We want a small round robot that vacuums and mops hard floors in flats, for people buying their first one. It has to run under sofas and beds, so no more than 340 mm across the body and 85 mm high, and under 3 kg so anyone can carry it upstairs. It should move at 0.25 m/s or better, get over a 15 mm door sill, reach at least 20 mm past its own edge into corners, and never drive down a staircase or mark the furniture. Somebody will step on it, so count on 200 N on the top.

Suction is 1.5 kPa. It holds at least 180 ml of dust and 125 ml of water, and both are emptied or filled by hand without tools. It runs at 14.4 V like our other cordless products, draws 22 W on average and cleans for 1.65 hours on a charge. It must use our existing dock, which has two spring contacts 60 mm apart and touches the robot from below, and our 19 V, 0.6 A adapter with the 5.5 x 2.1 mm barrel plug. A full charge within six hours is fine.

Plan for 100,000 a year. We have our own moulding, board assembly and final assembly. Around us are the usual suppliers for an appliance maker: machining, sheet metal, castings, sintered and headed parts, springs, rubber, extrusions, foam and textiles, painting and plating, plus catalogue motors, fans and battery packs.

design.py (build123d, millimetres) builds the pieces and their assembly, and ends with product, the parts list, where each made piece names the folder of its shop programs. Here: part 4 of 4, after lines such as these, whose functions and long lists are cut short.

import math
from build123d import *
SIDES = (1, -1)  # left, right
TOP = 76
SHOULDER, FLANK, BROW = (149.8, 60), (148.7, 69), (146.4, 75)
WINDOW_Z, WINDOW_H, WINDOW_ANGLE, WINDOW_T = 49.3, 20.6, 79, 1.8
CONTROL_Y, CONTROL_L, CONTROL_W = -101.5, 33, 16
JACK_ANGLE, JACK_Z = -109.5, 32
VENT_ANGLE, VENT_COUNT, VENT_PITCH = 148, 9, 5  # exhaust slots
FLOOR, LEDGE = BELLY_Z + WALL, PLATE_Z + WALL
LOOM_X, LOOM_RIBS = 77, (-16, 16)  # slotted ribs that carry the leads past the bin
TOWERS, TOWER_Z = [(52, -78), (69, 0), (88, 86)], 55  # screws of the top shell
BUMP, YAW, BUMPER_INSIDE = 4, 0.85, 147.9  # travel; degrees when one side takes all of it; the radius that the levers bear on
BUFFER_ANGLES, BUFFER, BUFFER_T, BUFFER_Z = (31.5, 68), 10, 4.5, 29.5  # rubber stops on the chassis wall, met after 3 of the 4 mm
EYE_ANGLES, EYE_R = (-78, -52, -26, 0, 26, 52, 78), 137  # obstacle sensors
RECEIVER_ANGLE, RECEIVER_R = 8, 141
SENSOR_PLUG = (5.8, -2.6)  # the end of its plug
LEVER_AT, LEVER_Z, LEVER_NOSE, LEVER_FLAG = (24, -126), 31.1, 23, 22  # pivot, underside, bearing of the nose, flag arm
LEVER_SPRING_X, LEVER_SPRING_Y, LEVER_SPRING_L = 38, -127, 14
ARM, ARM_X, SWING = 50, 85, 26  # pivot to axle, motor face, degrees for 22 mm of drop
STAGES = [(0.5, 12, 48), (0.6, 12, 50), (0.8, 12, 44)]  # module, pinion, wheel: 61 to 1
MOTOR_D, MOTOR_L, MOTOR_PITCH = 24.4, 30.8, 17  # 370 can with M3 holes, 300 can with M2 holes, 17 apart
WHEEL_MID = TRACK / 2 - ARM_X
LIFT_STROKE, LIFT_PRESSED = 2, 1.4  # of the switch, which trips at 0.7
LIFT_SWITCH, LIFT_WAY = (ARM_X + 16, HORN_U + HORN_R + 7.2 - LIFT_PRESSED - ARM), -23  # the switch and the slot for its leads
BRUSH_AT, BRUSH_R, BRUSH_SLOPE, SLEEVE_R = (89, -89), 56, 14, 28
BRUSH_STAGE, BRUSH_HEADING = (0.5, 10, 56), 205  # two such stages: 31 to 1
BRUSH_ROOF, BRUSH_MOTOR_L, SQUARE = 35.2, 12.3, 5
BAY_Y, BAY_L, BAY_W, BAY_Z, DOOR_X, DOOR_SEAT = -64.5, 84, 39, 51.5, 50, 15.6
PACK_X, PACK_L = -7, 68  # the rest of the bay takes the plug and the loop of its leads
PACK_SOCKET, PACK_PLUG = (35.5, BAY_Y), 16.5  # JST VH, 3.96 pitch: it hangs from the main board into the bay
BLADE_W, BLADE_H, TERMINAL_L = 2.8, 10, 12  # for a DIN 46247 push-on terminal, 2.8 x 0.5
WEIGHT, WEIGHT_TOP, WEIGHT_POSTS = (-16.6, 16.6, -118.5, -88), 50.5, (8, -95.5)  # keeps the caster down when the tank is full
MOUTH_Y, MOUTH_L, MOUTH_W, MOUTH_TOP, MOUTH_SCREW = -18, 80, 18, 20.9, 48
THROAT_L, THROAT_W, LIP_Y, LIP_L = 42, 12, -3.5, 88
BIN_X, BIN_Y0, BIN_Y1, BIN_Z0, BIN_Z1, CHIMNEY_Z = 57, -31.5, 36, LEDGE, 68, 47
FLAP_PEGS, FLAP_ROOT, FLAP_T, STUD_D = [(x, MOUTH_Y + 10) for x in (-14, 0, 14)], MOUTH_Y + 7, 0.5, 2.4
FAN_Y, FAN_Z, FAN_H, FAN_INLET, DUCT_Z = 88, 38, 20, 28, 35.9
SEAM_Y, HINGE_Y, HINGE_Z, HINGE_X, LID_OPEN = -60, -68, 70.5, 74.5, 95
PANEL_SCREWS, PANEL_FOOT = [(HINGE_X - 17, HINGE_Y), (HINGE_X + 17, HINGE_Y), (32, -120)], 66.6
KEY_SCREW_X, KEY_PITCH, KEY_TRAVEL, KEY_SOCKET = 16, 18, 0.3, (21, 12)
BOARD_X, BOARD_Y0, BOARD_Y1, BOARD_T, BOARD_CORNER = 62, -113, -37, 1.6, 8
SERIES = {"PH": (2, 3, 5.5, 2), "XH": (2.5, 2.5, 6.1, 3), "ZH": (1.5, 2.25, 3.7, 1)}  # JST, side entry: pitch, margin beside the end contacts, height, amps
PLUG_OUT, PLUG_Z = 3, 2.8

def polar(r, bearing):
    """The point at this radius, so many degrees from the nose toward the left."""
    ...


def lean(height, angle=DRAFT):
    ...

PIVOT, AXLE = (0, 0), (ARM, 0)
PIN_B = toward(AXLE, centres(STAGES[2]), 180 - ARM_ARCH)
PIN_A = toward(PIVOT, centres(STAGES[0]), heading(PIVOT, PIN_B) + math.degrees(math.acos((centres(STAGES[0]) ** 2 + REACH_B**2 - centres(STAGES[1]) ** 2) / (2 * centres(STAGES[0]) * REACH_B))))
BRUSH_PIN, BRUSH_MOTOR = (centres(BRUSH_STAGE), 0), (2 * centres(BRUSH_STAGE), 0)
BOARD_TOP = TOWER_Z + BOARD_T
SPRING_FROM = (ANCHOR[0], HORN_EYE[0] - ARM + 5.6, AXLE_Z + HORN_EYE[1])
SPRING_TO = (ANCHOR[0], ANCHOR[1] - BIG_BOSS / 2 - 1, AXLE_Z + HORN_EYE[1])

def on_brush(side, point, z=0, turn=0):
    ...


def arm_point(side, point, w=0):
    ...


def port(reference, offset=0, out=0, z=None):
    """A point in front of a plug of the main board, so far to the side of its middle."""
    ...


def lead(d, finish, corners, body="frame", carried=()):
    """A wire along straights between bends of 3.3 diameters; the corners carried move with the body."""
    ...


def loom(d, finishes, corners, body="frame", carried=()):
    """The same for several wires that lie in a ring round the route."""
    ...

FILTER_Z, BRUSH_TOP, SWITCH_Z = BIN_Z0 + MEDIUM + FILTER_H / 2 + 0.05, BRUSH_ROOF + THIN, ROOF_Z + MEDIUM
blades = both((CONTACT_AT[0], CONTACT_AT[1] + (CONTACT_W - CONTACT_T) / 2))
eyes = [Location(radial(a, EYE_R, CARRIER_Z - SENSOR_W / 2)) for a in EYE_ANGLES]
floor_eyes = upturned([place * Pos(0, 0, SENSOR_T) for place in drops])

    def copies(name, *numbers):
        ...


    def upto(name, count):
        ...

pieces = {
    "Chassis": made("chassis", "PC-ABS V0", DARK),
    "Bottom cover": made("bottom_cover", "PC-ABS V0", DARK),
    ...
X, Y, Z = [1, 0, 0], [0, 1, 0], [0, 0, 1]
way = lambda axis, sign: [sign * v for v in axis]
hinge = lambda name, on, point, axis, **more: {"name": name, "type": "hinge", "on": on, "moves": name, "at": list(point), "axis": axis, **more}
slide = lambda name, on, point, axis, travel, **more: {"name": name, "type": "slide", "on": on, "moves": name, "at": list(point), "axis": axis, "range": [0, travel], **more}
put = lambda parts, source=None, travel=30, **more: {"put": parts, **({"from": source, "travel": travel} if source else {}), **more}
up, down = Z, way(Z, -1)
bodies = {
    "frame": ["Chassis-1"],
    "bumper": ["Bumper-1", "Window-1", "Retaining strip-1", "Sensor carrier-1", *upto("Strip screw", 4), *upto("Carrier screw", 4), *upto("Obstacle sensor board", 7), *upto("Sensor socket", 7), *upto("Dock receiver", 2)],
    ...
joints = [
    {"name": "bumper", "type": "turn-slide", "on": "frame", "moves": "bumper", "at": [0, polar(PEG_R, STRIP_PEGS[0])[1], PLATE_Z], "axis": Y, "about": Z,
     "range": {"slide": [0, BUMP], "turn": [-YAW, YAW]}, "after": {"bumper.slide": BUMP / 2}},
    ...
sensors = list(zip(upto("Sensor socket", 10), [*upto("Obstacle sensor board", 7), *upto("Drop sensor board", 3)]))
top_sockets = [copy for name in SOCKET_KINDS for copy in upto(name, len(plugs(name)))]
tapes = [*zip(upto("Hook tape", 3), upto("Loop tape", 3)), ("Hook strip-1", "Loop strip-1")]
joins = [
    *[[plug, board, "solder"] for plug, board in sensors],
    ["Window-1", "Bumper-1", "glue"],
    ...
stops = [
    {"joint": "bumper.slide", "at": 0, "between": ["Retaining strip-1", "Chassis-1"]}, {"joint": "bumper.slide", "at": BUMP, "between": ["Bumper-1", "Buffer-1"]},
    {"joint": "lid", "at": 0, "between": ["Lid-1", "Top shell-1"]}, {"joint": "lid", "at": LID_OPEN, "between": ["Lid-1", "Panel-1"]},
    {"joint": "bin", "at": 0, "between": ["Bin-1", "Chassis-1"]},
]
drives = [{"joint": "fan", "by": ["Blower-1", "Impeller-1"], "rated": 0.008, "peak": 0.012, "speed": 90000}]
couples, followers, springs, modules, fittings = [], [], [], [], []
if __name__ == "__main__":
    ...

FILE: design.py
    for n, side, name in ((1, 1, "left"), (2, -1, "right")):
        hand, out, inward, two = name.capitalize(), way(X, side), way(X, -side), (2 * n - 1, 2 * n)
        case, cover, housing, lever = (f"{hand} {part}-1" for part in ("gear case", "gear cover", "wheel housing", "lever"))
        one = lambda *parts: [f"{part}-{n}" for part in parts]
        case_screws, tufts = copies("Gear case screw", *range(4 * n - 3, 4 * n + 1)), copies("Bristle tuft", *range(3 * n - 2, 3 * n + 1))
        arm, wheel, brush = f"{name} arm", f"{name} wheel", f"{name} brush"
        bodies.update({
            arm: [case, cover, *case_screws, *one("Wheel motor", "Wheel encoder", "Inner bush", "Outer bush"), *copies("Wheel motor screw", *two), *copies("Gear pin", *two)],
            wheel: one("Wheel", "Tyre", "Axle", "Axle gear", "Axle clip", "Hub screw"),
            f"{name} second gear": one("Second gear"), f"{name} first gear": one("First gear"), f"{wheel} rotor": one("Wheel motor shaft", "Wheel pinion"),
            f"{name} lift switch": one("Lift plunger"), f"{name} lever": [lever],
            brush: [*one("Brush spindle", "Brush hub", "Brush arms", "Brush screw", "Felt washer"), *tufts],
            f"{brush} gear": one("Brush gear"), f"{brush} rotor": one("Brush motor shaft", "Brush pinion"),
        })
        joints += [
            hinge(arm, "frame", arm_point(side, PIVOT), way(X, -1), range=[0, SWING], lifted=True),
            hinge(wheel, arm, arm_point(side, AXLE, WHEEL_MID), X),
            hinge(f"{name} second gear", arm, arm_point(side, PIN_B, 10), X),
            hinge(f"{name} first gear", arm, arm_point(side, PIN_A, 10), X),
            hinge(f"{wheel} rotor", arm, arm_point(side, PIVOT), X),
            slide(f"{name} lift switch", "frame", (side * (LIFT_SWITCH[0] + 1.5), LIFT_SWITCH[1] - 7.2, SWITCH_Z + 2.9), Y, LIFT_STROKE),
            hinge(f"{name} lever", "frame", (side * LEVER_AT[0], LEVER_AT[1], LEVER_Z), way(Z, side), range=[0, 7.5]),
            hinge(brush, "frame", (side * BRUSH_AT[0], BRUSH_AT[1], LEDGE), way(Z, -side)),
            hinge(f"{brush} gear", "frame", on_brush(side, BRUSH_PIN, 30).position, way(Z, -side)),
            hinge(f"{brush} rotor", "frame", on_brush(side, BRUSH_MOTOR, BRUSH_TOP).position, way(Z, -side)),
        ]
        train = [(wheel, "Axle gear"), (f"{name} second gear", "Second gear"), (f"{name} first gear", "First gear"), (f"{wheel} rotor", "Wheel pinion")]
        whisk = [(brush, "Brush spindle"), (f"{brush} gear", "Brush gear"), (f"{brush} rotor", "Brush pinion")]
        for (slow, big), (fast, small), stage in [*zip(train, train[1:], STAGES[::-1]), *zip(whisk, whisk[1:], [BRUSH_STAGE] * 2)]:
            couples.append({"follows": fast, "drive": slow, "ratio": -stage[2] / stage[1], "between": one(small, big)})
        drives += [{"joint": wheel, "by": one("Wheel motor", "Wheel motor shaft"), "rated": 0.12, "peak": 0.5, "speed": 540},
                   {"joint": brush, "by": one("Brush motor", "Brush motor shaft"), "rated": 0.025, "peak": 0.1, "speed": 900}]
        stops += [{"joint": arm, "at": 0, "between": [case, housing]}, {"joint": arm, "at": SWING, "between": [case, housing]}]
        followers += [{"joint": f"{name} lever", "between": [lever, "Bumper-1"], "toward": -1}, {"joint": f"{name} lift switch", "between": [f"Lift plunger-{n}", cover], "toward": -1}]
        springs += [{"copy": f"Suspension spring-{n}", "from": [arm, [side * SPRING_FROM[0], *SPRING_FROM[1:]]], "to": ["frame", [side * SPRING_TO[0], *SPRING_TO[1:]]]},
                    {"copy": f"Lever spring-{n}", "from": [f"{name} lever", [side * LEVER_SPRING_X, LEVER_SPRING_Y, LEVER_Z + 1.9]], "to": ["frame", [side * LEVER_SPRING_X, LEVER_SPRING_Y + LEVER_SPRING_L, LEVER_Z + 1.9]]}]
        joins += [[*one("Inner bush"), case, "press"], [*one("Outer bush"), cover, "press"], *[[pin, case, "press"] for pin in copies("Gear pin", *two)],
                  [*one("Wheel pinion", "Wheel motor shaft"), "glue"], [*one("Tyre", "Wheel"), "overmould"],
                  [*one("Brush bush", "Brush cover"), "press"], [*one("Brush pin", "Brush cover"), "press"], [*one("Brush pinion", "Brush motor shaft"), "glue"],
                  *[[f"Brush arms-{n}", part, "overmould"] for part in [f"Brush hub-{n}", *tufts]]]

        modules += [
            {"group": f"{name} axle", "steps": [put(one("Axle")), put(one("Axle gear"), inward, 20), put(one("Axle clip"), way(Y, -1), 8)]},
            {"group": f"{name} cover", "steps": [put([cover]), put(one("Outer bush"), inward, 10)]},
            {"group": f"{name} tyred wheel", "steps": [put(one("Wheel")), put(one("Tyre"), in_place="poured")]},  # injected over it
            {"group": f"{name} wheel module", "steps": [
                put([case]), put([*one("Inner bush"), *copies("Gear pin", *two)], out, 20), put(one("Wheel motor", "Wheel encoder", "Wheel motor shaft"), inward),
                put(copies("Wheel motor screw", *two), out, 20), put(one("Wheel pinion"), out, 20),
                put([*one("First gear")], out, 20), put([f"@{name} axle"], out, 20), put(one("Second gear"), out, 20), put([f"@{name} cover"], out, 25), put(case_screws, out, 15),
                put([f"@{name} tyred wheel"], out, 20), put(one("Hub screw"), out, 15)]},
            {"group": f"{name} housing", "steps": [put([housing]), put(one("Lift switch", "Lift terminals", "Lift plunger"), up, 10)]},
            {"group": f"{name} brush case", "steps": [put(one("Brush case")), put(one("Brush motor", "Brush motor shaft"), up, 15), put([*copies("Brush motor screw", *two), *one("Brush pinion")], down, 20)]},
            {"group": f"{name} side drive", "steps": [
                put(one("Brush cover")), put(one("Brush bush", "Brush pin"), up, 15), put(one("Brush spindle"), up, 25), put(one("Brush gear"), up, 15),
                put([f"@{name} brush case"], up, 20), put(one("Brush cover screw"), down, 15)]},
            {"group": f"{name} side brush", "steps": [put([f"Brush hub-{n}", *tufts]), put(one("Brush arms"), in_place="poured")]},  # injected over them
        ]
        fittings += [put([f"@{name} wheel module"], up, 75), put([f"@{name} housing"], up, 45), put([f"@{name} side drive"], up, 55)]

    order = [
        *modules,
        *[{"group": f"sensor {n}", "steps": [put([board]), put([plug], list(Plane(place).z_dir * -1), 8)]} for n, ((plug, board), place) in enumerate(zip(sensors, eyes + floor_eyes), 1)],
        {"group": "mouth", "steps": [put(["Mouth-1"]), put(["Mouth lip-1", "Throat gasket-1"], up, 15)]},
        {"group": "duct", "steps": [put(["Fan duct-1"]), put(["Fan gasket-1"], up, 10)]},
        {"group": "blower", "steps": [put(["Blower-1", "Impeller-1"]), put(upto("Fan grommet", 3), up, 10)]},
        {"group": "main board", "steps": [put(["Main board-1"]), put(top_sockets, up, 10), put(["Battery socket-1", *upto("Light gate", 2)], down, 10)]},
        {"group": "keys", "steps": [put(["Key board-1"]), put(["Key switch-1", "Key plunger-1"], up, 10), put(["Key switch-2", "Key plunger-2"], up, 10), put(["Key socket-1"], down, 10)]},
        {"group": "panel", "steps": [put(["Panel-1"]), put(["Control-1"], down, 15), put(["@keys"], down, 15), put(upto("Key board screw", 2), down, 15)]},
        {"group": "lid", "steps": [put(["Lid-1"]), put(upto("Lid magnet", 2), down, 10)]},
        {"group": "top", "steps": [put(["Top shell-1"]), put(upto("Deck magnet", 2), up, 10), put(["@lid"], up, 25), put(["@panel"], up, 25), put(upto("Panel screw", 6), down, 15)]},
        {"group": "sensors", "steps": [put(["Sensor carrier-1"]), *[put([f"@sensor {n}"], down, 20) for n in range(1, 8)], put(upto("Dock receiver", 2), down, 20)]},
        {"group": "bumper", "steps": [put(["Bumper-1"]), put(["Window-1"], way(Y, -1), 140), put(["@sensors"], Y, 140), put(upto("Carrier screw", 4), down, 50)]},
        {"group": "caster", "steps": [put(["Caster fork-1"]), put(["Caster stem-1"], down, 40), put(["Caster roller-1"], down, 20), put(["Caster pin-1"], X, 30)]},
        {"group": "bin lid", "steps": [put(["Bin lid-1"]), put(["Bin magnet-1"], up, 10), put(["Bin gasket-1"], down, 20)]},
        {"group": "filter", "steps": [put(["Filter-1"]), put(["Filter gasket-1"], Y, 10)]},
        {"group": "screen", "steps": [put(["Screen mesh-1"]), put(["Screen-1"], way(Y, -1), 10)]},  # injected onto its front
        {"group": "bin", "steps": [put(["Bin-1"]), put(["Inlet flap-1"], up, 30), put(["@screen"], [0, lean(1), 1], 50), put(["@filter"], [0, lean(1), 1], 50), put(["Outlet gasket-1"], Y, 10), put(["@bin lid"], up, 25)]},
        {"group": "cloth", "steps": [put(["Mop cloth-1"]), *[put(list(pair), up, 15) for pair in tapes]]},
        {"group": "tank", "steps": [put(["Tank-1"]), put(upto("Wick", 2), down, 10), put(["Tank lid-1"], up, 20), put(["Tank plug-1"], up, 10), put(["@cloth"], down, 20)]},
        {"group": "bottom", "steps": [put(["Bottom cover-1"]), put(["@mouth"], down, 20), put(upto("Mouth screw", 2), down, 15)]},
        put(["Chassis-1"]), put(["Battery pad-1"], down, 45), put(["Charging jack-1"], up, 35),
        put(upto("Charging plate", 2), down, 15), put(upto("Plate terminal", 2), up, 45),
        *[put([buffer], [*polar(1, bearing), 0], 15) for buffer, bearing in zip(upto("Buffer", 4), [side * a for a in BUFFER_ANGLES for side in SIDES])],
        put(upto("Drop lens", 6), down, 15), *[put([f"@sensor {n}"], up, 30) for n in range(8, 11)], put(upto("Drop sensor screw", 3), up, 30),
        put(["@caster"], down, 40), put(["Nose weight-1"], up, 40), put(upto("Weight screw", 2), up, 30),
        *fittings, put(upto("Housing screw", 6), up, 45), put(upto("Brush case screw", 6), up, 45),
        put(upto("Suspension spring", 2), up, 15), put(upto("Anchor screw", 2), up, 15),
        put(["@duct"], up, 50), put(upto("Duct screw", 2), up, 45), put(["@blower"], up, 40), put(upto("Fan screw", 3), up, 40), put(["Exhaust foam-1"], up, 50),
        put(["Left lever-1", "Right lever-1"], up, 30), put(upto("Lever screw", 2), up, 30), put(upto("Lever spring", 2), up, 30),
        put(["@main board"], up, 30), put(upto("Main board screw", 4), up, 20),
        put(["@bumper"], way(Y, -1), 150), put(["Retaining strip-1"], down, 25), put(upto("Strip screw", 4), down, 25),  # its loom is plugged in while the top is open
        put(["@bin"], up, 60), put(["@top"], up, 60), put(upto("Shell screw", 6), down, 55),
        put(["@bottom"], down, 25), put(upto("Cover screw", 8), down, 20),
        put(["Battery-1"], down, 55), put(["Battery door-1"], down, 20), put(upto("Door screw", 2), down, 25),
        put(upto("Felt washer", 2), down, 15), put(["@left side brush", "@right side brush"], down, 20), put(upto("Brush screw", 2), down, 20),
        put(["@tank"], Y, 110),
    ]

    # Supply rails
    #   DOCK   19 V 0.6 A from the charging plates (J11) or the jack (J13), through a diode each, to the step-down charger, which holds 0.6 A and 16.8 V by itself
    #   CELL   14.4 V from the pack (J1, with its thermistor), fused at 5 A; switched off, the robot draws only the charger's leakage
    #   VBAT   CELL through the main switch, a MOSFET: 1.5 A running, 3.9 A with all stalled. The start key turns it on, and pulses from the controller keep it on,
    #          so that a long press, a reset or a hung program cuts all drives
    #   +5V    0.5 A step-down converter from VBAT or the dock: the infrared emitters, pulsed
    #   +3V3   0.15 A regulator from +5V: controller, gyroscope, encoders, receivers
    # Loads and inputs
    #   wheel motors, 0.9 A stall: one H-bridge each; with their encoders on J2 (left) and J3 (right); lift switches on J14 and J15
    #   brush motors, 0.25 A stall: a low-side MOSFET, shunt and flyback diode each, on J7 and J8
    #   blower, 1.3 A: VBAT, speed input and pulse output on J4
    #   drop sensors on J5, J6 and J10; keys and lamps on J12
    #   obstacle sensors and dock receivers on J9, where their supply and return leads are spliced onto three contacts
    #   the light gates of the bumper and the bin's magnet sensor stand on the board; a lifted wheel or either key stops all drives
    COLOURS = RED, DARK_WIRE, YELLOW, *_ = [f"{colour} plastic" for colour in ("red", "black", "yellow", "blue", "green", "white")]
    FINE = 0.6  # 30 AWG, for signals
    LOW, HIGH, LANE_R = 48, 63.5, 136.3  # heights under the board and over its plugs, radius of the loom behind the window
    plug_z, loop = BOARD_TOP + PLUG_Z, lambda reference, offset, z, out=5.5: [port(reference, offset), port(reference, offset, out), port(reference, offset, out, z)]
    x, aside = PACK_SOCKET[0], 13  # the loop lets the pack lie beside its bay while it is plugged in
    cables = loom(1.6, (RED, YELLOW, DARK_WIRE), [(x, BAY_Y, TOWER_Z - PACK_PLUG), (x, BAY_Y, 30), (x, BAY_Y + aside, 30), (x, BAY_Y + aside, 16), (x, BAY_Y - aside, 16),
                                                  (x, BAY_Y - aside, 43), (PACK_X + PACK_L / 2, BAY_Y - aside, 43)])
    for side, name, wheel_plug, lift_plug, brush_plug, drop_plug, eye in ((1, "left", "J2", "J14", "J7", "J5", floor_eyes[2]), (-1, "right", "J3", "J15", "J8", "J6", floor_eyes[0])):
        encoder = arm_point(side, (0, 15), 2 - MOTOR_L)
        cables += loom(0.7, COLOURS[:5], loop(wheel_plug, 0, encoder[2], 5), f"{name} arm", [encoder])
        for k, finish in enumerate((YELLOW, DARK_WIRE)):  # to the lift switch's common, at its plunger's end, and to its make contact
            x, y, offset, z = side * (LIFT_SWITCH[0] + 5.08 * (1 - k)), LIFT_WAY + 0.6 - 1.2 * k, side * (1.5 * k - 0.75), BOARD_TOP + SERIES["ZH"][2] / 2
            turn = port(lift_plug, offset, 5.4 - 1.2 * k, z)
            cables.append(lead(0.9, finish, [(x, LIFT_SWITCH[1] + 5, SWITCH_Z + 2.9), (x, y, SWITCH_Z + 2.9), (side * (ARM_X + 6.5), y, plug_z), (side * (LOOM_X + 3), y, plug_z),
                                             (turn[0], y, HIGH), (turn[0], turn[1] + 10, HIGH), turn, port(lift_plug, offset, 0, z)]))
        for way_in, finish in zip(SIDES, (RED, DARK_WIRE)):
            terminal = on_brush(side, (BRUSH_MOTOR[0] + 8 * way_in, 0), BRUSH_TOP + BRUSH_MOTOR_L + 2).position
            cables.append(lead(1, finish, [*loop(brush_plug, -side * way_in, terminal.Z), terminal]))
        start, rise = [(eye * Pos(SENSOR_PLUG[0], SENSOR_PLUG[1] - out, -1.5)).position for out in (0, 2.4)]
        cables += loom(FINE, COLOURS[:3], [start, rise, (rise.X, rise.Y, 45), (side * 109, -75, 45), (side * 84, -82, 45), port(drop_plug, 0, 6), port(drop_plug)])
        blade, offset, y, z = blades[side < 0], 1.25 * side, WEIGHT_POSTS[1], WEIGHT_TOP + 2.2 + 0.7 * side
        cables.append(lead(1.2, RED if side > 0 else DARK_WIRE, [*loop("J11", offset, z - 2, 4.5), (port("J11", offset)[0], y, z), (blade[0], y, z), (*blade, 40), (*blade, FLOOR + 1 + TERMINAL_L)]))

        # the bumper's leads hang in a loop, then run along behind the window
        cables += loom(FINE, COLOURS[:3], loop("J9", 5 * side, 47.6, 4.5), "bumper", [(*polar(RECEIVER_R - 0.2, side * RECEIVER_ANGLE), 47.6)])
        for k, angle in enumerate(EYE_ANGLES[4:]):
            z, offset, end = 44.4 - 1.3 * k, side * (11 - 2 * k), (eyes[3 + side * (k + 1)] * Pos(*SENSOR_PLUG, -1.5)).position
            lane = [(*polar(LANE_R, side * bearing), z) for bearing in range(13, angle - 5, 11)]
            cables += loom(FINE, COLOURS[:3], loop("J9", offset, z, 4.5), "bumper", [(offset, -LANE_R, z), *lane, (end.X, end.Y, z), end])

        tag, run = [(*polar(r, JACK_ANGLE), JACK_Z + 2.5 * side) for r in (130.2, 127.5)], 51 + 0.8 * side
        foot, offset = (-LOOM_X, tag[1][1] + 0.8 * side), 1.25 * side
        cables.append(lead(1.2, RED if side > 0 else DARK_WIRE, [*tag, (*foot, tag[1][2]), (*foot, run), (-LOOM_X, -20, run), (-72 - 0.8 * side, -31, run + 2), port("J13", offset, 6 + 0.8 * side), port("J13", offset)]))
    end, start, rise = (eyes[3] * Pos(*SENSOR_PLUG, -1.5)).position, *[(floor_eyes[1] * Pos(SENSOR_PLUG[0], SENSOR_PLUG[1] - out, -1.5)).position for out in (0, 3.4)]
    key_plug = (KEY_SOCKET[0] + PLUG_OUT, CONTROL_Y + KEY_SOCKET[1], PANEL_FOOT - BOARD_T - PLUG_Z)
    cables += [
        *loom(FINE, COLOURS[:3], loop("J9", 3, 45.6, 4.5), "bumper", [(end.X, end.Y, 45.6), end]),
        *loom(FINE, COLOURS[:3], [*loop("J10", 0, LOW, 4.5), (-14, -123, 39.6), (rise.X, rise.Y, 39.6), rise, start]),
        *loom(0.9, COLOURS[:4], [(22, FAN_Y, FAN_Z + FAN_H + 2.4), (LOOM_X, FAN_Y, FAN_Z + FAN_H + 2.4), (LOOM_X, 40, FAN_Z + FAN_H + 2.4), (LOOM_X, 24, 55), (LOOM_X, -22, 55),
                            (LOOM_X, -34, plug_z), port("J4", 0, LOOM_X - BOARD_X - PLUG_OUT), port("J4")]),
        # the keys' loom lies in a long loop over the board, so that it is plugged in with the top shell held aside
        *loom(FINE, COLOURS, [key_plug, (29, *key_plug[1:]), (29, -42, HIGH), (35, -42, HIGH), (35, -98, HIGH), (31, -106, key_plug[2]),
                              (31, port("J12", 0, 6.2)[1], plug_z), port("J12", 0, 6.2), port("J12")]),
    ]

    product = {
        "name": "Round robot vacuum and mop",
        "yearly": 100000,
        "pieces": pieces, "bodies": bodies, "joins": joins, "joints": joints, "stops": stops, "couples": couples,
        "followers": followers, "springs": springs, "drives": drives, "cables": cables, "order": order,
        "limbs": [{"name": "inlet flap", "of": "Inlet flap-1", "box": [[-THROAT_L, MOUTH_Y - THROAT_W, CHIMNEY_Z - 1], [THROAT_L, FLAP_ROOT, CHIMNEY_Z + 1]],
                   "at": [0, FLAP_ROOT, CHIMNEY_Z + 0.25], "axis": way(X, -1), "range": [0, 45]}],
        "bends": [[buffer, "Bumper-1"] for buffer in upto("Buffer", 4)],
        "rolls": {"along": way(Y, -1), "wheels": [["left wheel", "Tyre-1"], ["right wheel", "Tyre-2"], ["caster roller", "Caster roller-1"]]},
        "tools": [{"on": "Mouth-1", "at": [0, MOUTH_Y, 4], "payload_kg": 0.25}],
        "show": [
            {"move": {"left arm": SWING, "right arm": SWING}, "seconds": 0.5},
            {"move": {"left arm": 0, "right arm": 0}, "seconds": 0.5},
            {"move": {"control": KEY_TRAVEL}, "seconds": 0.2},
            {"move": {"control": 0, "inlet flap": 45, "roll": 300, "left brush": 900, "right brush": 900, "fan": 3600}, "seconds": 2, "steady": True},
            {"move": {"bumper.slide": BUMP}, "seconds": 0.3},
            {"move": {"bumper.slide": 0, "roll": 150, "caster": 180, "left brush": 1350, "right brush": 1350, "fan": 5400}, "seconds": 1},
            {"move": {"inlet flap": 0, "lid": LID_OPEN}, "seconds": 0.8},
            {"move": {"bin": 60}, "seconds": 0.6},
            {"move": {"bin": 0}, "seconds": 0.4},
            {"move": {"lid": 0}, "seconds": 0.6},
        ],
        "spec": {"size": [301, 303, TOP], "grams": 2500, "volts": 14.4, "watts": 22, "run_hours": 1.65,
                 "flows": [{"of": "air", "bar": 0.015, "in": [0, MOUTH_Y, 6], "out": [*polar(SHOULDER[0] - 1.5, VENT_ANGLE), WINDOW_Z], "open": {"inlet flap": 45}, "bore": 1.5}]},  # the nine exhaust slots are the narrowest
    }
